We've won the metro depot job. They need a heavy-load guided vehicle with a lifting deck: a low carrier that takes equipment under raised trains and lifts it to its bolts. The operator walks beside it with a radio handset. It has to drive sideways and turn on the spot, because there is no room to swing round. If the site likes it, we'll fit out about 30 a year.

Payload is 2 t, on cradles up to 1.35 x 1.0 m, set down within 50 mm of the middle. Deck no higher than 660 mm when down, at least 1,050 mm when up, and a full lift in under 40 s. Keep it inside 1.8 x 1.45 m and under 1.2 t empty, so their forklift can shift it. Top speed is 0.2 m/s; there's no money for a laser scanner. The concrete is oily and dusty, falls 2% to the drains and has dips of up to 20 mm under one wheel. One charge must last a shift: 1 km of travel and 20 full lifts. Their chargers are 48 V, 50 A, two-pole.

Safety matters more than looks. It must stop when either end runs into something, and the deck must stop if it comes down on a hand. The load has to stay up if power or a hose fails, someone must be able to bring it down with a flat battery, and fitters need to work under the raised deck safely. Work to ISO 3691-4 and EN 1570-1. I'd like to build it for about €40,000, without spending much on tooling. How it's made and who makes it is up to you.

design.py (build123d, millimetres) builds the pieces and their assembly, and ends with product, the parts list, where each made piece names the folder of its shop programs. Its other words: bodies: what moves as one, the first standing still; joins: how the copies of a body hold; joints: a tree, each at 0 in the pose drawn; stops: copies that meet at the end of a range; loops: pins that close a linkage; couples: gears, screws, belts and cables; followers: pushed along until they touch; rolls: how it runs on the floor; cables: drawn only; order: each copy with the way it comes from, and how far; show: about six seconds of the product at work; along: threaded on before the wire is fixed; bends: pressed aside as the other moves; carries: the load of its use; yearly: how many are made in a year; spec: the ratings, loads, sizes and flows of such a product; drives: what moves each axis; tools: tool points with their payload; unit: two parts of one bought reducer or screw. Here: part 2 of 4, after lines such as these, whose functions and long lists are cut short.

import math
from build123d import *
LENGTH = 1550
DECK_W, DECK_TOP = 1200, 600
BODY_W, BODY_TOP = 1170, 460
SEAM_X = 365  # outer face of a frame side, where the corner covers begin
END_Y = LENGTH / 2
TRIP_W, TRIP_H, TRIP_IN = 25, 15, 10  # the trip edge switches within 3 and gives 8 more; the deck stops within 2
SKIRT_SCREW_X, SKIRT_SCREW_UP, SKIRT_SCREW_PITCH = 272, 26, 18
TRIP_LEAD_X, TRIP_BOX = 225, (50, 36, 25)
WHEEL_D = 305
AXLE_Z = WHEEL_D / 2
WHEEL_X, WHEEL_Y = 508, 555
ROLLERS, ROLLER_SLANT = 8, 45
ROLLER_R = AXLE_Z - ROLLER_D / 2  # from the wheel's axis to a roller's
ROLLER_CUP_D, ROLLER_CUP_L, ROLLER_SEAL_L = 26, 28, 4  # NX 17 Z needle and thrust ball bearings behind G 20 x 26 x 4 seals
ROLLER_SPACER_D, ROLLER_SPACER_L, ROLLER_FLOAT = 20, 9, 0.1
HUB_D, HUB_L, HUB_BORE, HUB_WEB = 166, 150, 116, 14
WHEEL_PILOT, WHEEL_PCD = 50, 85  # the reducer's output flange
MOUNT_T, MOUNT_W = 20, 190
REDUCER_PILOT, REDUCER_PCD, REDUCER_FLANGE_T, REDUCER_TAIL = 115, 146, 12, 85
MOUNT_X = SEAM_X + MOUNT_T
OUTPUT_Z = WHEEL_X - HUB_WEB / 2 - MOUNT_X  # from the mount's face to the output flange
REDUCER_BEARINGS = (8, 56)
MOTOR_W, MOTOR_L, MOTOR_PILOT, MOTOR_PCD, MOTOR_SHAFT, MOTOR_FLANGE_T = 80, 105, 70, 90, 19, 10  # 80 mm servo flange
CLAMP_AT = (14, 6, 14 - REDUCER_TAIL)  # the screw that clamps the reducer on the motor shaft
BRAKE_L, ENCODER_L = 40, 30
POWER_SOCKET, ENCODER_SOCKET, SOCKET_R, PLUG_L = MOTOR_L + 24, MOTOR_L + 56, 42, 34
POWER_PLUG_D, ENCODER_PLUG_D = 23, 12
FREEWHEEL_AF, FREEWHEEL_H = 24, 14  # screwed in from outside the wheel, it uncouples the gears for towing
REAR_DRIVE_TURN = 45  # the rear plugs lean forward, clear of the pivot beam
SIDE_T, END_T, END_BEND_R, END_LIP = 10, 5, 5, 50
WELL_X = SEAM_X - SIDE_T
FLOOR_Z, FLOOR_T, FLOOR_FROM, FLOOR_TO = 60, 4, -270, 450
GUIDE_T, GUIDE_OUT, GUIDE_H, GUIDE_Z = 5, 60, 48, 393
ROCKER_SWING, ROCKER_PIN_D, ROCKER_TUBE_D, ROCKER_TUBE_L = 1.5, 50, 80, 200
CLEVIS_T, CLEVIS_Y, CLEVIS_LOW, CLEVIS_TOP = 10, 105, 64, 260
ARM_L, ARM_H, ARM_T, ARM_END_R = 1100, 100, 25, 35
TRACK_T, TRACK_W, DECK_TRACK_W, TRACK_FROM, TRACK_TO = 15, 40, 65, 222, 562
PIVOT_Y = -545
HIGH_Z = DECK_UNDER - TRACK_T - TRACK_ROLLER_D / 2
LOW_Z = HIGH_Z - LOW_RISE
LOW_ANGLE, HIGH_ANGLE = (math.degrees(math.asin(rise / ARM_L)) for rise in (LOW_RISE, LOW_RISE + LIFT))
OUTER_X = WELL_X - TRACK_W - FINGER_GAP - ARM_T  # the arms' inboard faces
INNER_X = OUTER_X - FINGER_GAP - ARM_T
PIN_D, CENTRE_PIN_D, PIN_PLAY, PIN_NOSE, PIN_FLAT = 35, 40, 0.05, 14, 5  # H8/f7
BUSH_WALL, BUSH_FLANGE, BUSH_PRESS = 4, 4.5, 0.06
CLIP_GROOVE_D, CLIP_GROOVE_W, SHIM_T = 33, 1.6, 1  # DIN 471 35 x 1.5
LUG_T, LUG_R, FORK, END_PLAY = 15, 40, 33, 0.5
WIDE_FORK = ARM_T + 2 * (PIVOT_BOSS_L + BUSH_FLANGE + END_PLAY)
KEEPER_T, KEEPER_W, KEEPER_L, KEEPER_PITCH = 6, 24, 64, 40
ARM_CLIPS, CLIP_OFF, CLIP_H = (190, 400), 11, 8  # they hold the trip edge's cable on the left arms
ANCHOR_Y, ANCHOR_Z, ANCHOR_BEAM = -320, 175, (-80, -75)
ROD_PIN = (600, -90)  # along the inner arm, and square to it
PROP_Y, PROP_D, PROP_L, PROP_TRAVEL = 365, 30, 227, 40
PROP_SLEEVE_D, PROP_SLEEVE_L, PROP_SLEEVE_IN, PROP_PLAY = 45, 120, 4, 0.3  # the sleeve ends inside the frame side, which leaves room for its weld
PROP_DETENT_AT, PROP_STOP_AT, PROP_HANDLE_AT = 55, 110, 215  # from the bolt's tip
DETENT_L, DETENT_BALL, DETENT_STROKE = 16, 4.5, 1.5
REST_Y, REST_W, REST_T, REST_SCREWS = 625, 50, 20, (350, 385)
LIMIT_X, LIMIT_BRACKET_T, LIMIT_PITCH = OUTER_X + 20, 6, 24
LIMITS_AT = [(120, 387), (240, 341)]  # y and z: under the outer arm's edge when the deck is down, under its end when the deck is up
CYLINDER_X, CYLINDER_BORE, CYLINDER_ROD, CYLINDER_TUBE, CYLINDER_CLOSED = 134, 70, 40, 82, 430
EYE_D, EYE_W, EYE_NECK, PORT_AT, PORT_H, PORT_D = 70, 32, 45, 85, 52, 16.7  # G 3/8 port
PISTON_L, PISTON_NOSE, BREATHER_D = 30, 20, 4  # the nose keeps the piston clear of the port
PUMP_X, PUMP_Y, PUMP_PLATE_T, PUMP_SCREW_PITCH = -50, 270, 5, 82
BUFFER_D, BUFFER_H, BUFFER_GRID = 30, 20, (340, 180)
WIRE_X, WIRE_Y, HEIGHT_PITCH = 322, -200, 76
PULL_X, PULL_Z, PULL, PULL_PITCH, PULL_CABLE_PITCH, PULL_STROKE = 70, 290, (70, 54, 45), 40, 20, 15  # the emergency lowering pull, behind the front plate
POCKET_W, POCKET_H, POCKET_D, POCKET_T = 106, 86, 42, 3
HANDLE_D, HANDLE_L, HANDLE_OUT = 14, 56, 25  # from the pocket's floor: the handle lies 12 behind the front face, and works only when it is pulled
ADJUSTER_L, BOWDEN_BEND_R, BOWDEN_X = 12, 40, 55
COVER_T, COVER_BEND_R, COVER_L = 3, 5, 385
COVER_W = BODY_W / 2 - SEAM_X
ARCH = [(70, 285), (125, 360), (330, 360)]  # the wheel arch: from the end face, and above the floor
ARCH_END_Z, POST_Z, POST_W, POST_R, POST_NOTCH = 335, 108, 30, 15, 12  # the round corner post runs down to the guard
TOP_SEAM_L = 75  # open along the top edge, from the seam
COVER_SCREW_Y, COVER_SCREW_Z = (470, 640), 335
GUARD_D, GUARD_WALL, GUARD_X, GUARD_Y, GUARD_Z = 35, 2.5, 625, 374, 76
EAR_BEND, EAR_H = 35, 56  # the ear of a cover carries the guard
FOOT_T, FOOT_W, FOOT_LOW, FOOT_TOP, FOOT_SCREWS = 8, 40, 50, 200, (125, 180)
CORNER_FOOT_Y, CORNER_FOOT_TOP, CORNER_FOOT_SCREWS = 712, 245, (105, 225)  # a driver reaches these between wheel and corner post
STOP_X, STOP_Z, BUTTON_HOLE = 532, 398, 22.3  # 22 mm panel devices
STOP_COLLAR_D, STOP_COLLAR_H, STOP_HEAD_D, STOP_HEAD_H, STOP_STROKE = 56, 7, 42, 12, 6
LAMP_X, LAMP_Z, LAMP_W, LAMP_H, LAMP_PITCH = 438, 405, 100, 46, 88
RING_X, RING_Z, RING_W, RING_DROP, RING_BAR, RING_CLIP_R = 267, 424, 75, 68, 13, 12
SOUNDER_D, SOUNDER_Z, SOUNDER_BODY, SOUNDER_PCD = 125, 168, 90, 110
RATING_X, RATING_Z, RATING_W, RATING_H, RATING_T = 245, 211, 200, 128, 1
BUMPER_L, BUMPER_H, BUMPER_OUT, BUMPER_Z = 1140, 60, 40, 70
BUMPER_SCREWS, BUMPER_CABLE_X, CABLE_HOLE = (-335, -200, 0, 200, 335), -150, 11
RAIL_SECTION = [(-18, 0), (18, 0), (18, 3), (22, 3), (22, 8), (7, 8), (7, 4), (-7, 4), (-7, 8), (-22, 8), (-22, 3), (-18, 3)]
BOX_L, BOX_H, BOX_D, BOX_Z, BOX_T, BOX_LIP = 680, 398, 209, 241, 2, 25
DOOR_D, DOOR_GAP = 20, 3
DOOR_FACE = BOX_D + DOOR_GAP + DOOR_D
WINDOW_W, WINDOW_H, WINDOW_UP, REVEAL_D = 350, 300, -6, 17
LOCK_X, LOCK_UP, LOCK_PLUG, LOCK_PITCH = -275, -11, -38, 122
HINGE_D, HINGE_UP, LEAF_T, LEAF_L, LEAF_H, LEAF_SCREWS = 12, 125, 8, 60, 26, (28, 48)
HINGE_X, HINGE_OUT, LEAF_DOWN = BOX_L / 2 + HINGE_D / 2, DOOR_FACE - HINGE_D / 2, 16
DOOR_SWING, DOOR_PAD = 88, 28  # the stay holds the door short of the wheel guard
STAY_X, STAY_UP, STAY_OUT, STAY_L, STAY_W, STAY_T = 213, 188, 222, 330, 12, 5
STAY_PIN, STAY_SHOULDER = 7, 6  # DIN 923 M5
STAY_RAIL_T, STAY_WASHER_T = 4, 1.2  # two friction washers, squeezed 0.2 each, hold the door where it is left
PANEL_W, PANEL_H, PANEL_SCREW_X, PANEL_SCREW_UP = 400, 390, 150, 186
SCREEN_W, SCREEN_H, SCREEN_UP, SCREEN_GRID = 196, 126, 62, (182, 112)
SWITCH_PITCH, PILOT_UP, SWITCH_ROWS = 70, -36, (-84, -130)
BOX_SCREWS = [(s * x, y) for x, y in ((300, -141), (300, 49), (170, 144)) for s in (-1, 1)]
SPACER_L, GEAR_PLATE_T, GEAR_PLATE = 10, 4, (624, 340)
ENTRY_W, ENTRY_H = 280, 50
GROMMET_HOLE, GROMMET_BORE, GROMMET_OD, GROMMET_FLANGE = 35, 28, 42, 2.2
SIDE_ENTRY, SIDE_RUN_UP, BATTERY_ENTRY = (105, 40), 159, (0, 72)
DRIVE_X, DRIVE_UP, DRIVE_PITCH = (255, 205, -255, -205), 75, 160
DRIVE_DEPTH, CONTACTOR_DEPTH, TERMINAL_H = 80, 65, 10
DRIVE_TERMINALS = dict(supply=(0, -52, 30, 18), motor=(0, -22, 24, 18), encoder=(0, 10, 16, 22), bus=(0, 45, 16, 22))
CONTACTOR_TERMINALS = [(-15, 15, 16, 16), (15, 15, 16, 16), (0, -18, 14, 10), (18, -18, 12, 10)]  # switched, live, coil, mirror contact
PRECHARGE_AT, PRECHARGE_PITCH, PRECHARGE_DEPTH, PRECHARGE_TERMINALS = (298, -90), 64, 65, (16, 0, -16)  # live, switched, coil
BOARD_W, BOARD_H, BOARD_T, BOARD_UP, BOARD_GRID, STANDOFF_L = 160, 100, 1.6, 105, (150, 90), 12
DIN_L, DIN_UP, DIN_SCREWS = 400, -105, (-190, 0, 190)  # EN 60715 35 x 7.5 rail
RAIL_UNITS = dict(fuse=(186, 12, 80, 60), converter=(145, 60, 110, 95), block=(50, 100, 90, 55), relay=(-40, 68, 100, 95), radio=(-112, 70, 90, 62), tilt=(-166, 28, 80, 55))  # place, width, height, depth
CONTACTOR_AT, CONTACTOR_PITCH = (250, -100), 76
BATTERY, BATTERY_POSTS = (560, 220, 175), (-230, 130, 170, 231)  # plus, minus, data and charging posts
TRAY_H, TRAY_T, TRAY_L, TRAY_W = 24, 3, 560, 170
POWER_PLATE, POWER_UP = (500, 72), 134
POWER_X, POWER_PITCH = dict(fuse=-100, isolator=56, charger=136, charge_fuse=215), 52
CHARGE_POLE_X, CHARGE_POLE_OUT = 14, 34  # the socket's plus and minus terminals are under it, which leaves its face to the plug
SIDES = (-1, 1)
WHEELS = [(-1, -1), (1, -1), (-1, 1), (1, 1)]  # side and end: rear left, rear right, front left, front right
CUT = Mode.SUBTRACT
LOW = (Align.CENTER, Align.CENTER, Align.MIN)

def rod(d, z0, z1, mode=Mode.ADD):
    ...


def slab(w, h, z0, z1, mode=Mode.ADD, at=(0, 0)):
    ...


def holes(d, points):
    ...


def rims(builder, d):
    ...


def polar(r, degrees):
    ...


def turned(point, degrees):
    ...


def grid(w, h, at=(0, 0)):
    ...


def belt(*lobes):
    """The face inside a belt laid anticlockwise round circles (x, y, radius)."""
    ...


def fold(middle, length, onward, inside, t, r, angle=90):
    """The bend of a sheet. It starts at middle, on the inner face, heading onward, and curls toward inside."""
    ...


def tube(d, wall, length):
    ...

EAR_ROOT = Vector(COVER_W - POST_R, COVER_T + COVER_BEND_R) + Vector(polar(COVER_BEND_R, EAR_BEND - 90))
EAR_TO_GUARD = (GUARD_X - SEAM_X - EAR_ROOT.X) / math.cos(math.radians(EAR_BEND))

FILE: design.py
def make_right_cover():
    """The rear right or front left corner. x counts from the frame side, y from the end face, z from the top."""
    t, r, w, long = COVER_T, COVER_BEND_R, COVER_W, COVER_L
    big, down, face, gap = t + r, lambda z: z - BODY_TOP, COVER_W - POST_R, 0.5
    flange = (END_Y - COVER_SCREW_Y[1] - 25, END_Y - COVER_SCREW_Y[0] + 25)
    with BuildPart() as cover:
        with BuildSketch():
            Polygon((0, big), (w - big, big), (w - big, long - big), (big, long - big), (big, flange[0] - 10), (0, flange[0] - 10), align=None)
        extrude(amount=-t)
        add(fold(((TOP_SEAM_L + face) / 2, big, -t), face - TOP_SEAM_L, (0, -1, 0), (0, 0, -1), t, r))
        with BuildSketch(Plane.XZ):  # end face
            with Locations((0, -big)):
                Rectangle(face, BODY_TOP - big - GUARD_Z + EAR_H / 2, align=(Align.MIN, Align.MAX))
            holes(BUTTON_HOLE, [(STOP_X - SEAM_X, down(STOP_Z))])
            holes(CABLE_HOLE, [(LAMP_X - SEAM_X, down(LAMP_Z))])
            holes(3, [(LAMP_X - SEAM_X + s * LAMP_PITCH / 2, down(LAMP_Z)) for s in SIDES])
        extrude(amount=t, dir=(0, 1, 0))
        add(fold((face, t, (down(POST_Z) - big) / 2), -down(POST_Z) - big, (1, 0, 0), (0, 1, 0), t, POST_R - t))
        slab(t, POST_W - POST_R, down(POST_Z), -big - POST_NOTCH - gap, at=(w - t / 2, (POST_W + POST_R) / 2))  # corner post; it meets the side in a seam
        add(fold((face, t, down(GUARD_Z)), EAR_H, (1, 0, 0), (0, 1, 0), t, r, EAR_BEND))
        with BuildSketch(Plane(EAR_ROOT + (0, 0, down(GUARD_Z)), x_dir=polar(1, EAR_BEND), z_dir=polar(1, EAR_BEND - 90))):
            add(belt((0, EAR_H / 2, 0), (0, -EAR_H / 2, 0), (EAR_TO_GUARD, 0, GUARD_D / 2 + 6)))
        extrude(amount=t)
        add(fold((w - big, (POST_R + gap + long - big) / 2, -t), long - big - POST_R - gap, (1, 0, 0), (0, 0, -1), t, r))
        with BuildSketch(Plane.YZ.offset(w)):  # side, with the wheel arch
            round_post = [(POST_R + gap, -big), (POST_R + gap, -big - POST_NOTCH), (POST_W + gap, -big - POST_NOTCH), (POST_W + gap, down(ARCH[0][1]))]
            Polygon(*round_post, *[(y, down(z)) for y, z in ARCH], (long - t - gap, down(ARCH_END_Z)), (long - t - gap, -big), align=None)
        extrude(amount=t, dir=(-1, 0, 0))
        add(fold(((80 + w - big) / 2, long - big, -t), w - big - 80, (0, 1, 0), (0, 0, -1), t, r))
        slab(w - 80, t, down(ARCH_END_Z), -big, at=((w + 80) / 2, long - t / 2))  # return toward the side box
        add(fold((big, sum(flange) / 2, -t), flange[1] - flange[0], (-1, 0, 0), (0, 0, -1), t, r))
        with BuildSketch(Plane.YZ):  # flange on the frame side
            with Locations((sum(flange) / 2, -big)):
                Rectangle(flange[1] - flange[0], BODY_TOP - big - COVER_SCREW_Z + 17, align=(Align.CENTER, Align.MAX))
            holes(9, [(END_Y - y, down(COVER_SCREW_Z)) for y in COVER_SCREW_Y])
            holes(12, [(END_Y - REST_Y, down(z)) for z in REST_SCREWS])  # clear of the screws' tips
        extrude(amount=t, dir=(1, 0, 0))
    return cover.part


def make_left_cover():
    with BuildPart() as cover:
        add(mirror(make_right_cover(), Plane.YZ, mode=Mode.PRIVATE))
    return cover.part


GUARD_RAIL_L = END_Y - EAR_ROOT.Y - polar(EAR_TO_GUARD, EAR_BEND)[1] - GUARD_Y
GUARD_RETURN_L = GUARD_X - SEAM_X - FOOT_T


def mitred(length, start):
    with BuildPart() as pipe:
        add(Pos(0, 0, -GUARD_D) * tube(GUARD_D, GUARD_WALL, length + 2 * GUARD_D))
        split(bisect_by=Plane.XY.rotated((0, start, 0)), keep=Keep.TOP)
        split(bisect_by=Plane((0, 0, length), z_dir=(1, 0, 1)), keep=Keep.BOTTOM)
    return pipe.part


def make_guard_rail():
    return mitred(GUARD_RAIL_L, EAR_BEND)


def make_guard_return():
    return mitred(GUARD_RETURN_L, 0)


def make_cover_foot():
    with BuildPart() as foot:
        with BuildSketch():
            with Locations((0, FOOT_LOW)):
                Rectangle(FOOT_W, FOOT_TOP - FOOT_LOW, align=(Align.CENTER, Align.MIN))
            holes(9, [(0, z) for z in FOOT_SCREWS])
        extrude(amount=FOOT_T)
    return foot.part


def make_corner_foot():
    """x runs from its screws to the cover's end face."""
    with BuildPart() as foot:
        with BuildSketch():
            with Locations((END_Y - COVER_T - CORNER_FOOT_Y, FOOT_LOW)):
                Rectangle(2 * FOOT_W, CORNER_FOOT_TOP - FOOT_LOW, align=(Align.MAX, Align.MIN))
            holes(WHEEL_D + 3, [(WHEEL_Y - CORNER_FOOT_Y, AXLE_Z)])  # it goes in past the wheel
            holes(9, [(0, z) for z in CORNER_FOOT_SCREWS])
        extrude(amount=FOOT_T / 2, both=True)
    return foot.part


def make_bumper_rail():
    with BuildPart() as rail:
        with BuildSketch(Plane.YZ):
            Polygon(*RAIL_SECTION, align=None)
        extrude(amount=BUMPER_L / 2, both=True)
        with Locations(*[(x, 0) for x in BUMPER_SCREWS]):
            rod(5.5, 0, 8, CUT)
        with Locations((BUMPER_CABLE_X, 0)):
            rod(CABLE_HOLE, 0, 8, CUT)
    return rail.part


# ---------------------------------------------------------------- side boxes

BOX_BEND = 2 * BOX_T  # outer radius of their bends


def side_box(cabinet):
    """Back, two walls and their lips, in one piece."""
    t, big, half = BOX_T, BOX_BEND, BOX_L / 2
    with BuildPart() as box:
        with BuildSketch():
            Rectangle(BOX_L - 2 * big, BOX_H)
            holes(9, BOX_SCREWS)
            if cabinet:
                RectangleRounded(ENTRY_W, ENTRY_H, 15, mode=CUT)
            else:
                holes(GROMMET_HOLE, [BATTERY_ENTRY])
        extrude(amount=t)
        for s in SIDES:
            add(fold((s * (half - big), 0, t), BOX_H, (s, 0, 0), (0, 0, 1), t, t))
            with BuildSketch(Plane.YZ.offset(s * (half - t / 2))):
                with Locations((0, BOX_D / 2)):
                    Rectangle(BOX_H, BOX_D - 2 * big)
                if cabinet:
                    holes(GROMMET_HOLE, [SIDE_ENTRY])
                if s > 0:
                    holes(6.4, [(up - LEAF_DOWN, HINGE_OUT - HINGE_D / 2 - a) for up in (-HINGE_UP, HINGE_UP) for a in LEAF_SCREWS])
            extrude(amount=t / 2, both=True)
            add(fold((s * (half - t), 0, BOX_D - big), BOX_H, (0, 0, 1), (-s, 0, 0), t, t))
            slab(BOX_LIP - big, BOX_H, BOX_D - t, BOX_D, at=(s * (half - (BOX_LIP + big) / 2), 0))
    return box.part


def make_cabinet():
    return side_box(True)


def make_battery_box():
    return side_box(False)


def make_box_lid():
    """Top or bottom of a side box, with its lip; y = 0 is its outer face."""
    t, big, lip = BOX_T, BOX_BEND, BOX_L - 2 * BOX_LIP - 1
    with BuildPart() as lid:
        with BuildSketch(Plane.XZ) as sheet:
            with Locations((0, t)):
                Rectangle(BOX_L - 2 * t, BOX_D - big - t, align=(Align.CENTER, Align.MIN))
            chamfer(sheet.vertices().group_by(Axis.Y)[0], 2.5)
            holes(12.3, [(0, 40)])  # aerial, vent or drain
        extrude(amount=t, dir=(0, -1, 0))
        add(fold((0, -t, BOX_D - big), lip, (0, 0, 1), (0, -1, 0), t, t))
        with BuildSketch(Plane.XY.offset(BOX_D)):
            with Locations((0, -big)):
                Rectangle(lip, BOX_LIP - big, align=(Align.CENTER, Align.MAX))
            holes(6.4, [(s * PANEL_SCREW_X, PANEL_SCREW_UP - BOX_H / 2) for s in SIDES])
        extrude(amount=-t)
    return lid.part


def door(window):
    """A shallow pan; its face lies on z = 0."""
    t, big = BOX_T, BOX_BEND
    with BuildPart() as pan:
        with BuildSketch():
            Rectangle(BOX_L - 2 * big, BOX_H - 2 * big)
            with Locations((LOCK_X, LOCK_UP)):
                RectangleRounded(24, 110, 2, mode=CUT)
            holes(4.5, [(LOCK_X, LOCK_UP + s * LOCK_PITCH / 2) for s in SIDES])
            if window:
                with Locations((0, WINDOW_UP)):
                    RectangleRounded(WINDOW_W, WINDOW_H, 2, mode=CUT)
            else:
                with GridLocations(110, 16, 3, 5):
                    with Locations((0, -110), (0, 110)):
                        SlotOverall(90, 6, mode=CUT)  # vents
        extrude(amount=-t)
        for s in SIDES:
            add(fold((s * (BOX_L / 2 - big), 0, -t), BOX_H - 2 * big, (s, 0, 0), (0, 0, -1), t, t))
            slab(t, BOX_H - 2 * big, -DOOR_D, -big, at=(s * (BOX_L - t) / 2, 0))
            add(fold((0, s * (BOX_H / 2 - big), -t), BOX_L - 2 * big, (0, s, 0), (0, 0, -1), t, t))
            slab(BOX_L - 2 * big, t, -DOOR_D, -big, at=(0, s * (BOX_H - t) / 2))
    return pan.part


def make_cabinet_door():
    return door(True)


def make_battery_door():
    return door(False)


def make_window_reveal():
    """Two sides of the lining of the door's window."""
    t, x, y = BOX_T, WINDOW_W / 2, WINDOW_H / 2
    with BuildPart() as reveal:
        slab(WINDOW_W - t, t, -REVEAL_D, 0, at=(-t / 2, y + t / 2))
        add(fold((x - t, y, -REVEAL_D / 2), REVEAL_D, (1, 0, 0), (0, -1, 0), t, t))
        slab(t, WINDOW_H - t, -REVEAL_D, 0, at=(x + t / 2, -t / 2))
    return reveal.part


def make_hinge_leaf():
    with BuildPart() as leaf:
        with BuildSketch():
            Rectangle(LEAF_L, LEAF_H, align=(Align.MIN, Align.CENTER))
            holes(5.5, [(a, 0) for a in LEAF_SCREWS])
        extrude(amount=LEAF_T)
    return leaf.part


def make_stay_lug():
    with BuildPart() as block:
        with BuildSketch():
            add(belt((-10, BOX_D - STAY_OUT, 0), (10, BOX_D - STAY_OUT, 0), (0, 0, STAY_W / 2)))
            Circle(2.5, mode=CUT)
        extrude(amount=STAY_SHOULDER)
    return block.part


def make_door_stay():
    with BuildPart() as link:
        with BuildSketch():
            SlotCenterPoint((-STAY_L / 2, 0), (0, 0), STAY_W)
            holes(STAY_PIN + 0.2, [(0, 0)])
            holes(5, [(-STAY_L, 0)])
        extrude(amount=STAY_T)
    return link.part


def make_stay_rail():
    """A fork that slides over the stay's screw as the door is hung; the root of its slot stops the open door."""
    x, out = turned((STAY_X - HINGE_X, STAY_OUT - HINGE_OUT), DOOR_SWING)
    travel = HINGE_X + x - math.sqrt(STAY_L**2 - (out + HINGE_OUT - STAY_OUT) ** 2) - (STAY_X - STAY_L)
    with BuildPart() as rail:
        with BuildSketch() as fork:
            with Locations((-8, DOOR_FACE - BOX_T - STAY_OUT)):
                Rectangle(travel + 32, 17.5, align=(Align.MIN, Align.MAX))
            SlotCenterPoint((0, 0), (travel - 0.2, 0), STAY_PIN + 0.4, mode=CUT)
            chamfer(fork.vertices().group_by(Axis.X)[0].sort_by(Axis.Y)[1:3], 1.5)
        extrude(amount=STAY_RAIL_T)
    return rail.part


PANEL_DEVICES = [(k * SWITCH_PITCH, up) for up in (PILOT_UP, *SWITCH_ROWS) for k in (-1, 0, 1)]


def make_operator_panel():
    with BuildPart() as panel:
        with BuildSketch():
            RectangleRounded(PANEL_W, PANEL_H, 4)
            with Locations((0, SCREEN_UP)):
                RectangleRounded(SCREEN_W - 26, SCREEN_H - 26, 1, mode=CUT)
            holes(4.5, grid(*SCREEN_GRID, (0, SCREEN_UP)))
            holes(BUTTON_HOLE, PANEL_DEVICES)
            holes(5.5, grid(2 * PANEL_SCREW_X, 2 * PANEL_SCREW_UP))
        extrude(amount=BOX_T)
    return panel.part


DRIVE_SCREWS = [(x, DRIVE_UP + s * DRIVE_PITCH / 2) for x in DRIVE_X for s in SIDES]
CONTACTOR_SCREWS = [(CONTACTOR_AT[0], CONTACTOR_AT[1] + s * CONTACTOR_PITCH / 2) for s in SIDES]
PRECHARGE_SCREWS = [(PRECHARGE_AT[0], PRECHARGE_AT[1] + s * PRECHARGE_PITCH / 2) for s in SIDES]
POWER_SCREWS = [(x, POWER_UP + s * POWER_PITCH / 2) for x in POWER_X.values() for s in SIDES]


def make_gear_plate():
    with BuildPart() as plate:
        with BuildSketch():
            RectangleRounded(*GEAR_PLATE, 5)
            RectangleRounded(ENTRY_W + 10, ENTRY_H + 10, 20, mode=CUT)
            holes(9, BOX_SCREWS)
            holes(4, DRIVE_SCREWS + CONTACTOR_SCREWS + PRECHARGE_SCREWS + [(x, DIN_UP) for x in DIN_SCREWS])
            holes(3, grid(*BOARD_GRID, (0, BOARD_UP)))
        extrude(amount=GEAR_PLATE_T)
    return plate.part


def make_power_plate():
    with BuildPart() as plate:
        with BuildSketch():
            with Locations((0, POWER_UP)):
                RectangleRounded(*POWER_PLATE, 5)
            holes(9, BOX_SCREWS[4:])
            holes(4, POWER_SCREWS)
        extrude(amount=GEAR_PLATE_T)
    return plate.part


def make_battery_tray():
    t = TRAY_T
    with BuildPart() as tray:
        with BuildSketch():
            Rectangle(TRAY_L, TRAY_W - 4 * t)
            with GridLocations(170, 0, 3, 1):
                SlotOverall(130, 70, mode=CUT)
        extrude(amount=-t)
        for s in SIDES:
            add(fold((0, s * (TRAY_W / 2 - 2 * t), -t), TRAY_L, (0, s, 0), (0, 0, -1), t, t))
            slab(TRAY_L, t, -TRAY_H, -2 * t, at=(0, s * (TRAY_W - t) / 2))
    return tray.part


def make_controller_board():
    with BuildPart() as board:
        with BuildSketch():
            Rectangle(BOARD_W, BOARD_H)
            holes(3.2, grid(*BOARD_GRID))
        extrude(amount=BOARD_T)
    return board.part


# ---------------------------------------------------------------- standard parts

CAP_HEAD = {4: (7, 3), 5: (8.5, 4), 6: (10, 5), 8: (13, 6), 10: (16, 8), 12: (18, 10)}  # ISO 4762: head, key
BUTTON_HEAD = {3: (5.7, 1.65, 2), 4: (7.6, 2.2, 2.5), 5: (9.5, 2.75, 3), 6: (10.5, 3.3, 4), 8: (14, 4.4, 5)}  # ISO 7380: head, height, key
LOCK_NUT = {8: (13, 6.8, 12.2, 9.2), 24: (36, 21.5, 33.8, 28.7)}  # ISO 7040: flats, their height, collar, whole height


def hexagon(af, z0, z1, mode=Mode.ADD):
    with BuildPart() as prism:
        with BuildSketch(Plane.XY.offset(z0)):
            RegularPolygon(af / 2, 6, major_radius=False)
        extrude(amount=z1 - z0)
    add(prism.part, mode=mode)


def make_cap_screw(d, length):
    head, key = CAP_HEAD[d]
    with BuildPart() as screw:
        rod(head, 0, d)
        chamfer(rims(screw, head)[-1], d / 10)
        rod(d, -length, 0)
        hexagon(key, 0.45 * d, d, CUT)
    return screw.part


def make_button_screw(d, length):
    head, height, key = BUTTON_HEAD[d]
    with BuildPart() as screw:
        with BuildSketch(Plane.XZ):
            with BuildLine():
                Polyline((0.2 * head + 0.3, height), (0, height), (0, -length), (d / 2, -length), (d / 2, 0), (head / 2, 0), (head / 2, 0.15 * height))
                RadiusArc((head / 2, 0.15 * height), (0.2 * head + 0.3, height), -0.55 * head)
            make_face()
        revolve(axis=Axis.Z)
        hexagon(key, 0.35 * height, height, CUT)
    return screw.part


def make_lock_nut(d):
    flats, body, collar, height = LOCK_NUT[d]
    with BuildPart() as nut:
        hexagon(flats, 0, body)
        rod(collar, body, height)
        chamfer(rims(nut, collar)[-1], d / 10)
        rod(d, 0, height, CUT)
    return nut.part


def make_clinch_nut():
    with BuildPart() as nut:
        rod(8.7, 0, 2)
        rod(6.4, -0.9, 0)
        rod(5, -0.9, 2, CUT)
    return nut.part


def make_rivet():
    with BuildPart() as rivet:
        with BuildSketch(Plane.XZ):
            with BuildLine():
                grip = END_T + RATING_T
                RadiusArc((0, 2.4), (3.5, 0), 3.76)
                Polyline((3.5, 0), (2, 0), (2, -grip), (3.5, -grip))
                RadiusArc((3.5, -grip), (0, -grip - 2.4), 3.76)
                Line((0, -grip - 2.4), (0, 2.4))
            make_face()
        revolve(axis=Axis.Z)
    return rivet.part


def make_standoff():
    with BuildPart() as post:
        hexagon(5.5, 0, STANDOFF_L)
        rod(3, -6, 0)
        rod(3, STANDOFF_L - 7, STANDOFF_L, CUT)
    return post.part


def make_dowel(d, length):
    with BuildPart() as dowel:
        rod(d, 0, length)
        chamfer(rims(dowel, d), d / 10)
    return dowel.part


def make_set_screw():
    with BuildPart() as screw:
        rod(8, -12, 0)
        chamfer(rims(screw, 8), 0.6)
        hexagon(4, -4, 0, CUT)
    return screw.part


def make_detent_body():
    with BuildPart() as body:
        rod(8, -DETENT_L, 0)
        chamfer(rims(body, 8), 0.6)
        rod(DETENT_BALL - 0.06, -0.3, 0, CUT)  # rolled in, keeps the ball
        rod(DETENT_BALL + 0.1, -10, -0.3, CUT)
        slab(8, 1.2, -DETENT_L, 1.5 - DETENT_L, CUT)
    return body.part


def make_detent_ball():
    with BuildPart() as ball:
        with Locations((0, 0, DETENT_STROKE - DETENT_BALL / 2)):
            Sphere(DETENT_BALL / 2)
    return ball.part


def make_cable_clip():
    with BuildPart() as clip:
        slab(12, 2 * CLIP_OFF, 0, 2, at=(0, 4))
        slab(12, CLIP_H, 0, CLIP_H, at=(0, CLIP_OFF))
        rod(6.6, 0, 2, CUT)
        with Locations(Location((0, CLIP_OFF, CLIP_H / 2), (0, 90, 0))):
            rod(4.5, -6, 6, CUT)
    return clip.part


def make_stay_screw():
    with BuildPart() as screw:
        rod(5, -STAY_SHOULDER, 0)
        rod(STAY_PIN, 0, STAY_SHOULDER)
        rod(11, STAY_SHOULDER, STAY_SHOULDER + 2.7)
        slab(1.2, 11, STAY_SHOULDER + 1.4, STAY_SHOULDER + 2.7, CUT)
    return screw.part


def make_door_pad():
    """As it is free: the shut door squeezes it by a quarter."""
    with BuildPart() as pad:
        slab(15, 40, -DOOR_PAD, 0)
    return pad.part


def make_grease_nipple():
    with BuildPart() as nipple:
        rod(6, -5.5, 0)
        hexagon(7, 0, 3)
        rod(4.5, 3, 7)
        rod(6.5, 7, 10.5)
        chamfer(rims(nipple, 6.5)[-1], 1.2)
    return nipple.part


def make_needle_bearing(bore, outside, length):
    with BuildPart() as bearing:
        rod(outside, 0, length)
        chamfer(bearing.edges().filter_by(GeomType.CIRCLE), 0.6)
        rod(bore + 0.04, 0, length, CUT)
    return bearing.part


def make_roller_seal():
    """As it is before fitting."""
    with BuildPart() as seal:
        rod(ROLLER_CUP_D + 0.1, 0, ROLLER_SEAL_L)
        rod(ROLLER_SPACER_D - 0.4, 0, ROLLER_SEAL_L, CUT)
        rod(ROLLER_SPACER_D + 2, 0, ROLLER_SEAL_L - 1.5, CUT)
    return seal.part


def make_circlip():
    with BuildPart() as ring:
        with BuildSketch():
            with Locations((0, 0.8)):
                Circle(CLIP_GROOVE_D / 2 + 3.1)
            with Locations((0, -CLIP_GROOVE_D / 2 - 2)):
                Rectangle(15, 6)
                Rectangle(5, 12, mode=CUT)
            Circle(CLIP_GROOVE_D / 2, mode=CUT)
            holes(2.5, [(s * 5, -CLIP_GROOVE_D / 2 - 2.3) for s in SIDES])
        extrude(amount=1.5)
    return ring.part


def make_grommet():
    with BuildPart() as grommet:
        rod(GROMMET_OD, 0, GROMMET_FLANGE)
        rod(GROMMET_OD, -BOX_T - GROMMET_FLANGE, -BOX_T)
        fillet(grommet.edges(), 0.4 * GROMMET_FLANGE)
        rod(GROMMET_HOLE, -BOX_T, 0)
        rod(GROMMET_BORE, -BOX_T - GROMMET_FLANGE, GROMMET_FLANGE, CUT)
        fillet(rims(grommet, GROMMET_BORE), 0.2 * GROMMET_FLANGE)
    return grommet.part


def make_cable_grommet():
    with BuildPart() as grommet:
        rod(CABLE_HOLE + 4, -END_T - 1.5, -END_T)
        rod(CABLE_HOLE + 0.4, -END_T, 0)
        rod(7, -END_T - 1.5, 0, CUT)
    return grommet.part


def make_edge_guard():
    with BuildPart() as guard:
        for grow, z0, z1 in ((6, -2.5, 0), (0, 0, BOX_T), (6, BOX_T, BOX_T + 2.5)):
            with BuildSketch(Plane.XY.offset(z0)):
                RectangleRounded(ENTRY_W + grow, ENTRY_H + grow, 15 + grow / 2)
                RectangleRounded(ENTRY_W - 4, ENTRY_H - 4, 13, mode=CUT)
            extrude(amount=z1 - z0)
    return guard.part


def make_buffer_stud():
    with BuildPart() as stud:
        rod(BUFFER_D, 0, 2)
        rod(8, -20, 0)
    return stud.part


def make_buffer_rubber():
    with BuildPart() as rubber:
        rod(BUFFER_D, 2, BUFFER_H - 2)
    return rubber.part


# ---------------------------------------------------------------- wheel drive: z runs outward from the mount's face, or from the motor's flange

NOSE = OUTPUT_Z - 23


def make_reducer_housing():
    with BuildPart() as housing:
        rod(HUB_BORE - 4, 0, NOSE)
        rod(REDUCER_PCD + 24, 0, REDUCER_FLANGE_T)
        rod(REDUCER_PILOT - 0.1, -MOUNT_T, 0)
        rod(110, -REDUCER_TAIL, -MOUNT_T)
        chamfer([rims(housing, HUB_BORE - 4)[-1], rims(housing, REDUCER_PILOT - 0.1)[0], rims(housing, 110)[0]], 1)
        rod(95, REDUCER_BEARINGS[0], NOSE, CUT)
        rod(88, -45, REDUCER_BEARINGS[0], CUT)  # ring gear
        rod(44, -REDUCER_TAIL, -45, CUT)
        rod(MOTOR_PILOT + 0.05, -REDUCER_TAIL, 4 - REDUCER_TAIL, CUT)
        with PolarLocations(REDUCER_PCD / 2, 8):
            rod(11, 0, REDUCER_FLANGE_T, CUT)
        with PolarLocations(MOTOR_PCD / 2, 4, 45):
            rod(6, -REDUCER_TAIL, 14 - REDUCER_TAIL, CUT)
        with Locations(Location(CLAMP_AT, (-90, 0, 0))):
            rod(10, 0, 60, CUT)  # way for the key
    return housing.part


def make_reducer_output():
    with BuildPart() as output:
        rod(86, -43, REDUCER_BEARINGS[0] - 0.1)  # planet carriers
        rod(59.96, 0, NOSE + 1)
        rod(108, NOSE + 1, OUTPUT_Z)
        rod(WHEEL_PILOT - 0.04, OUTPUT_Z, OUTPUT_Z + 8)
        chamfer(rims(output, WHEEL_PILOT - 0.04)[-1], 1)
        hexagon(FREEWHEEL_AF, OUTPUT_Z + 8, OUTPUT_Z + 8 + FREEWHEEL_H)
        rod(20.2, -43, -10, CUT)
        with PolarLocations(WHEEL_PCD / 2, 8):
            rod(10, OUTPUT_Z - 20, OUTPUT_Z, CUT)
    return output.part


def make_reducer_seal():
    """Radial lip seal, DIN 3760 60 x 95 x 10, as it is before fitting."""
    with BuildPart() as seal:
        add(tube(95.5, 18.2, 10))
        add(tube(91, 13.5, 8), mode=CUT)
    return seal.part


def make_reducer_input():
    with BuildPart() as sun:
        rod(43.9, 6 - REDUCER_TAIL, -46)  # clamp hub
        rod(20, -46, -11)
        rod(MOTOR_SHAFT, 6 - REDUCER_TAIL, 36 - REDUCER_TAIL, CUT)
        slab(24, 1.5, -REDUCER_TAIL, 23 - REDUCER_TAIL, CUT, at=(12, 0))  # slit
        slab(24, 48, 22 - REDUCER_TAIL, 23.5 - REDUCER_TAIL, CUT, at=(12, 0))
        with Locations(Location(CLAMP_AT, (-90, 0, 0))):
            rod(9, 0, 20, CUT)
            rod(5.5, -CLAMP_AT[1], 0, CUT)
            rod(5, -30, 0, CUT)
    return sun.part


def make_motor_stator():
    with BuildPart() as stator:
        slab(MOTOR_W, MOTOR_W, -MOTOR_L, 0)
        with GridLocations(MOTOR_W, MOTOR_W, 2, 2):
            slab(29, 29, -MOTOR_L, -MOTOR_FLANGE_T, CUT)
        rod(106, -MOTOR_L, 0, Mode.INTERSECT)
        rod(MOTOR_PILOT, 0, 3)
        rod(43, 15 - MOTOR_L, -15, CUT)
        rod(20.06, -MOTOR_L, 3, CUT)
        with PolarLocations(MOTOR_PCD / 2, 4, 45):
            rod(6.6, -MOTOR_FLANGE_T, 0, CUT)
    return stator.part


def make_motor_rotor():
    with BuildPart() as rotor:
        rod(MOTOR_SHAFT, 3, 35)
        rod(20, -MOTOR_L - 10, 3)
        rod(42, 15.2 - MOTOR_L, -15.2)  # magnets
        rod(58, -MOTOR_L - 7, -MOTOR_L - 1)  # brake disc
        rod(8, -MOTOR_L - BRAKE_L - 14, -MOTOR_L)
        rod(36, -MOTOR_L - BRAKE_L - 14, -MOTOR_L - BRAKE_L - 12)  # code disc
    return rotor.part


def socket(z, d):
    with Locations(Location((0, 0, -z), (0, -90, 0))):
        rod(d + 5, 28, SOCKET_R)
        rod(d, SOCKET_R, SOCKET_R + 10)


def make_motor_brake():
    with BuildPart() as brake:
        rod(76, -MOTOR_L - BRAKE_L, -MOTOR_L)
        socket(POWER_SOCKET, POWER_PLUG_D)
        rod(62, -MOTOR_L - 7.2, -MOTOR_L, CUT)
        rod(22, -MOTOR_L - BRAKE_L, -MOTOR_L, CUT)
    return brake.part


def make_motor_encoder():
    top = -MOTOR_L - BRAKE_L
    with BuildPart() as encoder:
        rod(66, top - ENCODER_L, top)
        fillet(rims(encoder, 66)[0], 4)
        socket(ENCODER_SOCKET, ENCODER_PLUG_D)
        rod(42, top - 18, top, CUT)
    return encoder.part


def make_plug(d):
    with BuildPart() as plug:
        rod(d + 4, 0, 14)
        rod(d + 1, 14, PLUG_L)
        chamfer(rims(plug, d + 1)[-1], 1.5)
        rod(d, 0, 10, CUT)
    return plug.part


# ---------------------------------------------------------------- hydraulics


def eye(z, toward):
    with Locations(Location((0, 0, z), (90, 0, 0))):
        Cylinder(EYE_D / 2, EYE_W)
    slab(CYLINDER_ROD + 8, EYE_W, z, z + toward * EYE_NECK)
    with Locations(Location((0, 0, z), (90, 0, 0))):
        Cylinder(PIN_D / 2 + 0.05, EYE_W, mode=CUT)


def make_cylinder_barrel():
    front = CYLINDER_CLOSED - EYE_NECK - 10
    with BuildPart() as body:
        rod(CYLINDER_TUBE, EYE_NECK, front)
        chamfer(body.edges().filter_by(GeomType.CIRCLE), 2)
        with Locations(Location((0, 0, PORT_AT), (0, 90, 0))):
            rod(28, 0, PORT_H)
            rod(PORT_D, PORT_H - 12, PORT_H, CUT)
            rod(8, 0, PORT_H, CUT)
        with Locations(Location((0, 0, front - 58), (0, 90, 0))):
            rod(16, 0, PORT_H)  # breather of the rod side
            rod(BREATHER_D, 0, PORT_H, CUT)
        rod(CYLINDER_BORE, EYE_NECK + 25, front - 55, CUT)
        rod(CYLINDER_ROD + 0.1, front - 55, front, CUT)
        eye(0, 1)
    return body.part


def make_cylinder_rod():
    with BuildPart() as piston:
        rod(CYLINDER_BORE - 0.1, EYE_NECK + 25 + PISTON_NOSE, EYE_NECK + 25 + PISTON_NOSE + PISTON_L)
        rod(CYLINDER_ROD, EYE_NECK + 25, CYLINDER_CLOSED - EYE_NECK)
        eye(CYLINDER_CLOSED, -1)
    return piston.part


def make_holding_valve():
    with BuildPart() as valve:
        rod(PORT_D, -10, 0)
        slab(50, 46, 0, 36)
        rod(34, 36, 76)  # coil
        slab(22, 22, 45, 67, at=(26, 0))  # its plug
        with Locations(Location((0, 0, 18), (0, 90, 0))):
            hexagon(22, 25, 45)  # hose nut
            hexagon(14, -25 - ADJUSTER_L, -25)  # cable adjuster of the manual override
    return valve.part


def make_lowering_pull():
    w, h, depth = PULL
    with BuildPart() as case:
        slab(w, h, -depth, 0)
        with GridLocations(PULL_CABLE_PITCH, 0, 3, 1):
            hexagon(10, -depth - ADJUSTER_L, -depth)  # cable adjusters
        with GridLocations(0, PULL_PITCH, 1, 2):
            rod(6, -12, 0, CUT)
        rod(8.04, -2 * PULL_STROKE, 0, CUT)
    return case.part


def make_lowering_handle():
    with BuildPart() as handle:
        with Locations(Location((0, 0, POCKET_T + HANDLE_OUT), (0, 90, 0))):
            Cylinder(HANDLE_D / 2, HANDLE_L)
        fillet(rims(handle, HANDLE_D), 3)
        rod(8, -2 * PULL_STROKE, POCKET_T + HANDLE_OUT)
    return handle.part


PUMP_AXIS, PUMP_SPIGOT, MANIFOLD = 75, 100, (100, 130, 140)
PACK_FACES = [Location((s * MANIFOLD[0] / 2, 0, PUMP_AXIS), (0, s * 90, 0)) for s in SIDES]  # for the motor and for the tank
PACK_SCREWS, PACK_FLANGE_T = grid(108, 108), 6
OVERRIDE_AT = (35, 45)

def pack_flange():
    slab(MANIFOLD[1], MANIFOLD[1], 0, PACK_FLANGE_T)
    rod(PUMP_SPIGOT + 0.1, 0, 4, CUT)
    with Locations(*PACK_SCREWS):
        rod(6.6, 0, PACK_FLANGE_T, CUT)


def make_pump_manifold():
    with BuildPart() as block:
        Box(*MANIFOLD, align=LOW)
        with Locations(*PACK_FACES):
            rod(PUMP_SPIGOT, 0, 4)
            with Locations(*PACK_SCREWS):
                rod(6, -14, 0, CUT)
        with Locations(PACK_FACES[1]):
            slab(64, 70, 0, 80)  # gear pump
        with Locations((0, 30), (0, -20)):
            rod(36, MANIFOLD[2], MANIFOLD[2] + 50)  # proportional lowering valve; pressure sensor
        with Locations(OVERRIDE_AT):
            hexagon(14, MANIFOLD[2], MANIFOLD[2] + ADJUSTER_L)  # cable adjuster of the lowering valve's manual override
        with Locations(*[Location((s * 25, 0, 100), (90, 0, 0)) for s in SIDES]):
            hexagon(22, MANIFOLD[1] / 2, MANIFOLD[1] / 2 + 22)  # hose nuts
        with Locations(*[Location((s * 25, 0, 100), (-90, 0, 0)) for s in SIDES]):
            rod(20, MANIFOLD[1] / 2, MANIFOLD[1] / 2 + 25)  # relief valve; check valve
        with Locations(*[(0, s * PUMP_SCREW_PITCH / 2) for s in SIDES]):
            rod(10, 0, 18, CUT)
    return block.part


def make_pump_motor():
    with BuildPart() as motor:
        with Locations(PACK_FACES[0]):
            rod(112, 0, 200)
        fillet(rims(motor, 112).sort_by(Axis.X)[0], 10)
        with Locations(PACK_FACES[0]):
            pack_flange()
        slab(70, 50, PUMP_AXIS + 48, PUMP_AXIS + 95, at=(-170, 0))  # starting relay
        with Locations(*[Location((x, 0, PUMP_AXIS + 78), (90, 0, 0)) for x in (-192, -170, -148)]):
            rod(13, 25, 37)  # plus, coil and minus terminals
    return motor.part


def make_pump_tank():
    with BuildPart() as tank:
        with Locations(PACK_FACES[1]):
            rod(138, 4, 340)
        fillet(rims(tank, 138).sort_by(Axis.X)[-1], 8)
        with Locations((300, 0)):
            rod(38, PUMP_AXIS, PUMP_AXIS + 95)  # filler and breather
        with Locations(PACK_FACES[1]):
            pack_flange()
            rod(PUMP_SPIGOT, 0, 8, CUT)
            rod(132, 8, 334, CUT)
    return tank.part


def make_height_sensor():
    with BuildPart() as sensor:
        slab(HEIGHT_PITCH + 14, 50, 0, 4)
        slab(58, 50, 4, 70)
        rod(10, 70, 84)  # wire outlet
        with Locations(Location((0, 0, 36), (-90, 0, 0))):
            rod(40, 25, 55)  # encoder
        with GridLocations(HEIGHT_PITCH, 0, 2, 1):
            rod(4.5, 0, 4, CUT)
    return sensor.part


def make_limit_switch():
    with BuildPart() as switch:
        slab(26, 36, 0, 5)
        slab(26, 14, 5, 11)
        with GridLocations(0, LIMIT_PITCH, 1, 2):
            with Locations((7, 0)):
                rod(4.5, 0, 5, CUT)
    return switch.part


# ---------------------------------------------------------------- fittings: z points out of the face that carries them


def make_ring_clip():
    with BuildPart() as clip:
        with BuildSketch(Plane.YZ):
            add(belt((-16, 0, 0), (20, 0, 0), (0, RING_BAR / 2 + 1, RING_CLIP_R)))
            with Locations((-16, 3)):
                Rectangle(72, 6)
            with Locations((0, -10)):
                Rectangle(100, 20, mode=CUT)
            holes(RING_BAR + 0.6, [(0, RING_BAR / 2 + 1)])
        extrude(amount=21, both=True)
    return clip.part


def make_lashing_ring():
    half, corner = (RING_W - RING_BAR) / 2, 9.5
    with BuildPart() as ring:
        with BuildLine(Plane.XY.offset(RING_BAR / 2 + 1)) as path:
            FilletPolyline((-half, half - RING_DROP), (-half, 0), (half, 0), (half, half - RING_DROP), radius=corner)
            ThreePointArc((half, half - RING_DROP), (0, -RING_DROP), (-half, half - RING_DROP))
        with BuildSketch(Plane(path.line @ 0, z_dir=path.line % 0)):
            Circle(RING_BAR / 2)
        sweep(path=path.line)
    return ring.part


def make_sounder():
    with BuildPart() as sounder:
        rod(SOUNDER_D, 0, 9)
        fillet(rims(sounder, SOUNDER_D)[-1], 3)
        rod(SOUNDER_BODY, -END_T - 15, 0)
        rod(60, -48, -END_T)
        rod(SOUNDER_BODY + 4, 6, 9, CUT)
        for d in (80, 62, 44, 26):
            add(Pos(0, 0, 3) * tube(d, 4, 3), mode=CUT)  # grille
        with PolarLocations(SOUNDER_PCD / 2, 4, 45):
            rod(4.5, 0, 9, CUT)
            rod(8.5, 5, 9, CUT)
    return sounder.part


def make_lamp_base():
    with BuildPart() as base:
        with BuildSketch():
            RectangleRounded(LAMP_W, LAMP_H, 8)
            holes(3.4, [(s * LAMP_PITCH / 2, 0) for s in SIDES])
        extrude(amount=6)
    return base.part


def make_lamp_lens():
    with BuildPart() as lens:
        with BuildSketch(Plane.XY.offset(6)):
            RectangleRounded(LAMP_PITCH - 10, LAMP_H - 4, 6)
        extrude(amount=3)
        with BuildSketch(Plane.XY.offset(9)):
            with GridLocations(0, 20, 1, 2):
                SlotOverall(LAMP_PITCH - 14, 16)  # two rows of LEDs
        extrude(amount=5)
        fillet(lens.edges().group_by(Axis.Z)[-1], 4)
    return lens.part


def make_safety_edge():
    with BuildPart() as edge:
        with BuildSketch(Plane.YZ):
            add(belt((-BUMPER_H / 2, 0, 0), (BUMPER_H / 2, 0, 0), (BUMPER_H / 2 - 24, BUMPER_OUT - 24, 24), (24 - BUMPER_H / 2, BUMPER_OUT - 24, 24)))
            with Locations((0, -10)):
                Rectangle(2 * BUMPER_H, 20, mode=CUT)
            Polygon(*RAIL_SECTION[:5], *RAIL_SECTION[-3:], align=None, mode=CUT)
        extrude(amount=BUMPER_L / 2, both=True)
        with BuildSketch(Plane.YZ):
            with Locations((0, 23.5)):
                SlotOverall(44, 28)  # switching chamber
        extrude(amount=BUMPER_L / 2 - 8, both=True, mode=CUT)
    return edge.part


def make_trip_edge():
    """It hangs under z = 0, all round the deck"""
    with BuildPart() as edge:
        for wall, mode in ((0, Mode.ADD), (2, CUT)):  # the profile, and its switching chamber
            with BuildSketch(Plane.XY.offset(-wall)):
                Rectangle(DECK_W - 2 * (TRIP_IN + wall), LENGTH - 2 * (TRIP_IN + wall))
                Rectangle(DECK_W - 2 * (TRIP_IN + TRIP_W - wall), LENGTH - 2 * (TRIP_IN + TRIP_W - wall), mode=CUT)
            extrude(amount=2 * wall - TRIP_H, mode=mode)
        fillet(edge.edges().group_by(Axis.Z)[0], 4)
    return edge.part


def make_trip_box():
    w, h, depth = TRIP_BOX
    with BuildPart() as box:
        slab(w, h, -depth, 0)
        fillet(box.edges().filter_by(Axis.Z), 4)
        with GridLocations(0, SKIRT_SCREW_PITCH, 1, 2):
            rod(4, -8, 0, CUT)
    return box.part


def make_device_collar():
    """The fixed front of a 22 mm button, switch or lamp."""
    with BuildPart() as collar:
        rod(29.5, 0, 10)
        fillet(rims(collar, 29.5)[-1], 1.2)
        rod(22, -13, 0)
    return collar.part


def make_device_nut():
    with BuildPart() as nut:
        hexagon(27, -6, 0)
        rod(22, -6, 0, CUT)
    return nut.part


def make_device_block():
    with BuildPart() as block:
        slab(29, 29, -19, -13)
        slab(20, 38, -45, -19)
    return block.part


def make_stop_collar():
    with BuildPart() as collar:
        rod(STOP_COLLAR_D, 0, STOP_COLLAR_H)
        chamfer(rims(collar, STOP_COLLAR_D)[-1], 5)
        rod(22, -13, 0)
    return collar.part


def make_stop_head():
    under = STOP_COLLAR_H + STOP_STROKE
    with BuildPart() as head:
        rod(STOP_HEAD_D, under, under + STOP_HEAD_H)
        fillet(rims(head, STOP_HEAD_D)[-1], 7)
        rod(18, STOP_COLLAR_H, under)
    return head.part


def make_device_lens():
    with BuildPart() as lens:
        rod(24, 10, 16)
        fillet(rims(lens, 24)[-1], 3)
    return lens.part


def make_button_cap():
    with BuildPart() as cap:
        rod(22, 10, 13)
        fillet(rims(cap, 22)[-1], 1)
    return cap.part


def make_selector_knob():
    with BuildPart() as knob:
        rod(22, 10, 14)
        slab(7, 22, 14, 25)
        fillet(knob.edges().group_by(Axis.Z)[-1], 2)
    return knob.part


def make_screen_case():
    with BuildPart() as case:
        with BuildSketch():
            RectangleRounded(SCREEN_W, SCREEN_H, 5)
        extrude(amount=10)
        slab(SCREEN_W - 28, SCREEN_H - 28, -34, 0)
        slab(156, 88, 8, 10, CUT)
        with Locations(*grid(*SCREEN_GRID)):
            rod(4, 0, 8, CUT)
    return case.part


def make_screen_glass():
    with BuildPart() as glass:
        slab(155, 87, 8, 9.5)
    return glass.part


def make_lock_case():
    with BuildPart() as case:
        with BuildSketch():
            RectangleRounded(32, LOCK_PITCH + 12, 5)
        extrude(amount=6)
        slab(22, 108, -20, 0)
        slab(20, 76, -10, 6, CUT, at=(0, 14))
        slab(15, 58, -4, 5, at=(0, 5))  # the pull lies flush in its pocket
        with Locations((0, LOCK_PLUG)):
            rod(16.1, -20, 6, CUT)
        with GridLocations(0, LOCK_PITCH, 1, 2):
            rod(4, 0, 5, CUT)
    return case.part


CAM_FACE = BOX_D - BOX_T - DOOR_FACE


def make_lock_plug():
    with BuildPart() as plug:
        rod(16, CAM_FACE, 6)
        rod(19, 6, 7.5)
        slab(2.3, 8, -4, 7.5, CUT)  # keyway
    return plug.part


def make_lock_cam():
    with BuildPart() as cam:
        with BuildSketch(Plane.XY.offset(CAM_FACE)):
            SlotCenterPoint((-21, 0), (0, 0), 18)
        extrude(amount=-3)
        add(Pos(0, 0, CAM_FACE) * tube(20, 2, -CAM_FACE - 20.2))
    return cam.part


def make_hinge_pin():
    with BuildPart() as half:
        rod(HINGE_D, -30, 0)
        fillet(rims(half, HINGE_D)[0], 4)
        rod(7, 0, 22)
    return half.part


def make_hinge_barrel():
    with BuildPart() as half:
        rod(HINGE_D, 0, 30)
        fillet(rims(half, HINGE_D)[-1], 4)
        rod(7.2, 0, 23, CUT)
    return half.part


def make_aerial():
    with BuildPart() as aerial:
        rod(50, 0, 15)
        fillet(rims(aerial, 50)[-1], 8)
        rod(12, -12, 0)
    return aerial.part


def make_aerial_nut():
    with BuildPart() as nut:
        hexagon(17, -4, 0)
        rod(12, -4, 0, CUT)
    return nut.part


# ---------------------------------------------------------------- switchgear


def footed(w, h, depth, pitch, terminals):
    """A case with a screw ear above and below, and terminals (x, y, width, height) on its front."""
    with BuildPart() as case:
        slab(min(w, 30), pitch + 12, 0, 3)
        slab(w, h, 0, depth)
        for x, y, wide, high in terminals:
            slab(wide, high, depth, depth + TERMINAL_H, at=(x, y))
        with GridLocations(0, pitch, 1, 2):
            rod(4.5, 0, 3, CUT)
    return case.part


def make_servo_drive():
    return footed(40, DRIVE_PITCH - 16, DRIVE_DEPTH, DRIVE_PITCH, DRIVE_TERMINALS.values())


def make_contactor():
    return footed(56, CONTACTOR_PITCH - 16, CONTACTOR_DEPTH, CONTACTOR_PITCH, CONTACTOR_TERMINALS)


def make_precharge_relay():
    return footed(24, PRECHARGE_PITCH - 16, PRECHARGE_DEPTH, PRECHARGE_PITCH, [(0, up, 12, 10) for up in PRECHARGE_TERMINALS])


def make_charge_fuse():
    return footed(54, POWER_PITCH - 16, 30, POWER_PITCH, [(-16, 0, 14, 14), (16, 0, 14, 14)])


def make_fuse_holder():
    return footed(100, POWER_PITCH - 16, 30, POWER_PITCH, [(-36, 0, 16, 16), (36, 0, 16, 16)])


def make_isolator():
    return footed(100, POWER_PITCH - 16, 45, POWER_PITCH, [(-38, 0, 16, 16), (38, 0, 16, 16), (0, 0, 44, 12)])


def make_charge_socket():
    height, depth = POWER_PITCH - 16, 50
    with BuildPart() as case:
        add(footed(54, height, depth, POWER_PITCH, [(0, 0, 42, 20)]))
        for s in SIDES:
            slab(16, 14, depth - 15, depth + TERMINAL_H, CUT, at=(s * 10, 0))  # a well for each pole of the plug
            slab(12, TERMINAL_H, CHARGE_POLE_OUT - 7, CHARGE_POLE_OUT + 7, at=(s * CHARGE_POLE_X, -(height + TERMINAL_H) / 2))
    return case.part


def make_din_rail():
    with BuildPart() as rail:
        slab(DIN_L, 27, 0, 7.5)
        slab(DIN_L, 35, 6.5, 7.5)
        slab(DIN_L, 25, 1, 7.5, CUT)
        with Locations(*[(x, 0) for x in DIN_SCREWS]):
            rod(4.5, 0, 1, CUT)
    return rail.part


def make_rail_module(name):
    """A case whose foot snaps behind the rail's flanges; terminals lie in steps at its top and bottom."""
    _, w, h, depth = RAIL_UNITS[name]
    with BuildPart() as case:
        slab(w, h, 4, depth)
        with GridLocations(0, h, 1, 2):
            slab(w, 24, depth - 18, depth, CUT)
        slab(w, 35, 6.5, 7.5, CUT)
        slab(w, 33.8, 4, 7.5, CUT)
    return case.part


def make_battery():
    w, h, depth = BATTERY
    floor = BOX_T + TRAY_H - BOX_H / 2
    with BuildPart() as pack:
        slab(w, h, 0, depth, at=(0, floor + h / 2))
        fillet(pack.edges().filter_by(Axis.Z), 5)
        with BuildSketch():  # screw flanges
            with Locations((0, (BOX_SCREWS[0][1] + BOX_SCREWS[2][1]) / 2)):
                Rectangle(w + 64, BOX_SCREWS[2][1] - BOX_SCREWS[0][1] + 24)
                with Locations((0, h / 2)):
                    Rectangle(w - 20, 20, mode=CUT)
            holes(9, BOX_SCREWS[:4])
        extrude(amount=3)
        with Locations(*[Location((x, floor + h, 130), (-90, 0, 0)) for x in BATTERY_POSTS]):
            rod(20, 0, 12)
    return pack.part


# ---------------------------------------------------------------- places

X, Y, Z = Vector(1, 0, 0), Vector(0, 1, 0), Vector(0, 0, 1)
FLIP = Rot(180, 0, 0)


def frame(origin, z, x):
    return Plane(origin, x_dir=x, z_dir=z).location


def across(x, y=0, z=0, turn=0):
    """For what lies in the side view: its x runs forward, its y up, its z to the right."""
    return frame((x, y, z), X, Y) * Rot(0, 0, turn)


def beside(side, x, t):
    """Where a plate of thickness t begins, whose inboard face is x from the middle."""
    return x if side > 0 else -x - t


def facing(side):
    return Location() if side > 0 else FLIP


def end_face(end):
    return frame((0, end * END_Y, 0), end * Y, -end * X)


def box_back(side):
    return frame((side * SEAM_X, 0, BOX_Z), side * X, side * Y)


def spot(place, *point):
    return (place * Pos(*point)).position if point else place.position


def way(place, *direction):
    return spot(place, *(direction or (0, 0, 1))) - place.position


def rod_pin(angle):
    return Vector(0, PIVOT_Y, LOW_Z) + Vector(0, *turned(ROD_PIN, angle))


ANCHOR = Vector(0, ANCHOR_Y, ANCHOR_Z)
CYLINDER_WAY = (rod_pin(LOW_ANGLE) - ANCHOR).normalized()
CYLINDER_FITTED = (rod_pin(LOW_ANGLE) - ANCHOR).length
CYLINDER_STROKE = (rod_pin(HIGH_ANGLE) - ANCHOR).length - CYLINDER_FITTED

PIVOT, BASE = across(0, PIVOT_Y, LOW_Z), across(0, ANCHOR_Y, ANCHOR_Z)
INNER, OUTER, DECK_PIVOT = across(0, PIVOT_Y, LOW_Z, LOW_ANGLE), across(0, PIVOT_Y, HIGH_Z, -LOW_ANGLE), across(0, PIVOT_Y, HIGH_Z)
ROD_END, CENTRE = INNER * Pos(*ROD_PIN), INNER * Pos(ARM_L / 2, 0)
FORKS = [(PIVOT, INNER_X + (ARM_T - WIDE_FORK) / 2, WIDE_FORK, -90), (BASE, CYLINDER_X - FORK / 2, FORK, 225), (ROD_END, CYLINDER_X - FORK / 2, FORK, 45), (DECK_PIVOT, OUTER_X - BUSH_FLANGE - END_PLAY, FORK, 180)]
LUGS = [[place * Pos(0, 0, beside(s, x + step, LUG_T)) for s in SIDES for step in (-LUG_T, gap)] for place, x, gap, _ in FORKS]
PIVOT_PINS = [place * Pos(0, 0, s * (x - LUG_T)) * Rot(0, 0, keeper) * facing(s) for place, x, _, keeper in FORKS for s in SIDES]
PIVOT_BOSSES = [INNER * Pos(0, 0, s * INNER_X + (s + face) * ARM_T / 2) * facing(face) for s in SIDES for face in SIDES]
CENTRE_PINS = [CENTRE * Pos(0, 0, s * INNER_X) * Rot(0, 0, 180) * facing(s) for s in SIDES]
ROCKER = frame((0, WHEEL_Y, AXLE_Z), Y, -X)
ROCKER_PIN = ROCKER * Pos(0, 0, -CLEVIS_Y - CLEVIS_T) * Rot(0, 0, 90)
KEEPERS = [p * Pos(d / 2 - PIN_FLAT + KEEPER_W / 2, 0, 0) * FLIP for pins, d in ((PIVOT_PINS, PIN_D), (CENTRE_PINS, CENTRE_PIN_D), ([ROCKER_PIN], ROCKER_PIN_D)) for p in pins]
STUDS = [place * Pos(ARM_L, 0, s * (x + ARM_T)) * facing(s) for place, x in ((OUTER, OUTER_X), (INNER, INNER_X)) for s in SIDES]
BARRELS = [frame(ANCHOR + s * CYLINDER_X * X, CYLINDER_WAY, X.cross(CYLINDER_WAY)) for s in SIDES]
VALVES = [frame(spot(b, PORT_H, 0, PORT_AT), way(b, 1, 0, 0), s * X) for b, s in zip(BARRELS, SIDES)]
PROPS = [frame((s * WELL_X, PROP_Y, LOW_Z), s * X, Z) for s in SIDES]
DETENTS = [prop * Pos((PROP_D + PROP_PLAY) / 2 + 0.1, 0, PROP_DETENT_AT) * Rot(0, -90, 0) for prop in PROPS]
TRACK_Y = (TRACK_FROM + TRACK_TO) / 2
CLIPS = [place * Pos(along, 0, -x) * turn for place, x, turn in ((OUTER, OUTER_X, Location()), (INNER, INNER_X + ARM_T, FLIP)) for along in ARM_CLIPS]
PULL_AT = end_face(1) * Pos(-PULL_X, PULL_Z, -END_T - POCKET_D)
RESTS = [frame((s * WELL_X, e * REST_Y, REST_SCREWS[0]), -s * X, -s * Y) for s, e in WHEELS]
LIMITS = [Pos(-LIMIT_X, y, z) for y, z in LIMITS_AT]

HAND = [-s * e for s, e in WHEELS]
HUBS = [frame((s * WHEEL_X, e * WHEEL_Y, AXLE_Z), s * X, -Z) for s, e in WHEELS]
DRIVES = [hub * Pos(0, 0, MOUNT_X - WHEEL_X) * Rot(0, 0, -s * REAR_DRIVE_TURN * (e < 0)) for hub, (s, e) in zip(HUBS, WHEELS)]
CLAMPS = [drive * Location(CLAMP_AT, (-90, 0, 0)) for drive in DRIVES]
MOTORS = [drive * Pos(0, 0, -REDUCER_TAIL) for drive in DRIVES]
POWER_PLUGS, ENCODER_PLUGS = ([m * Pos(-SOCKET_R, 0, -z) * Rot(0, -90, 0) for m in MOTORS] for z in (POWER_SOCKET, ENCODER_SOCKET))
WHEEL_PLATES = [[hub * facing(s) * Pos(0, 0, HUB_L / 2) for s in SIDES] for hub in HUBS]
WHEEL_ROLLERS = [hub * Rot(0, 0, 360 * k / ROLLERS) * Pos(ROLLER_R, 0, 0) * Rot(-hand * ROLLER_SLANT, 0, 0) for hub, hand in zip(HUBS, HAND) for k in range(ROLLERS)]
ROLLER_ENDS = [roller * facing(s) for roller in WHEEL_ROLLERS for s in SIDES]

PUMP = Pos(PUMP_X, PUMP_Y, FLOOR_Z + FLOOR_T + BUFFER_H + PUMP_PLATE_T)
BUFFERS = [Pos(x, y, FLOOR_Z + FLOOR_T) for x, y in grid(*BUFFER_GRID, (PUMP_X, PUMP_Y))]
HEIGHT_SENSOR = Location((WIRE_X, WIRE_Y, FLOOR_Z + FLOOR_T), 90)
GUIDES = [end_face(e) * Pos(x, GUIDE_Z, -END_T) * Rot(0, 90, 0) for e in SIDES for x in (-200, 200)]

CORNERS = [Pos(s * SEAM_X, e * END_Y, BODY_TOP) * Rot(0, 0, 180 * (e > 0)) for s, e in WHEELS]
FEET, CORNER_FEET = ([frame((s * SEAM_X, e * y, 0), s * X, s * Y) for s, e in WHEELS] for y in (GUARD_Y, CORNER_FOOT_Y))
STOPS = [end_face(e) * Pos(-e * s * STOP_X, STOP_Z) for s, e in WHEELS]
LAMPS = [end_face(e) * Pos(-e * s * LAMP_X, LAMP_Z) for s, e in WHEELS]
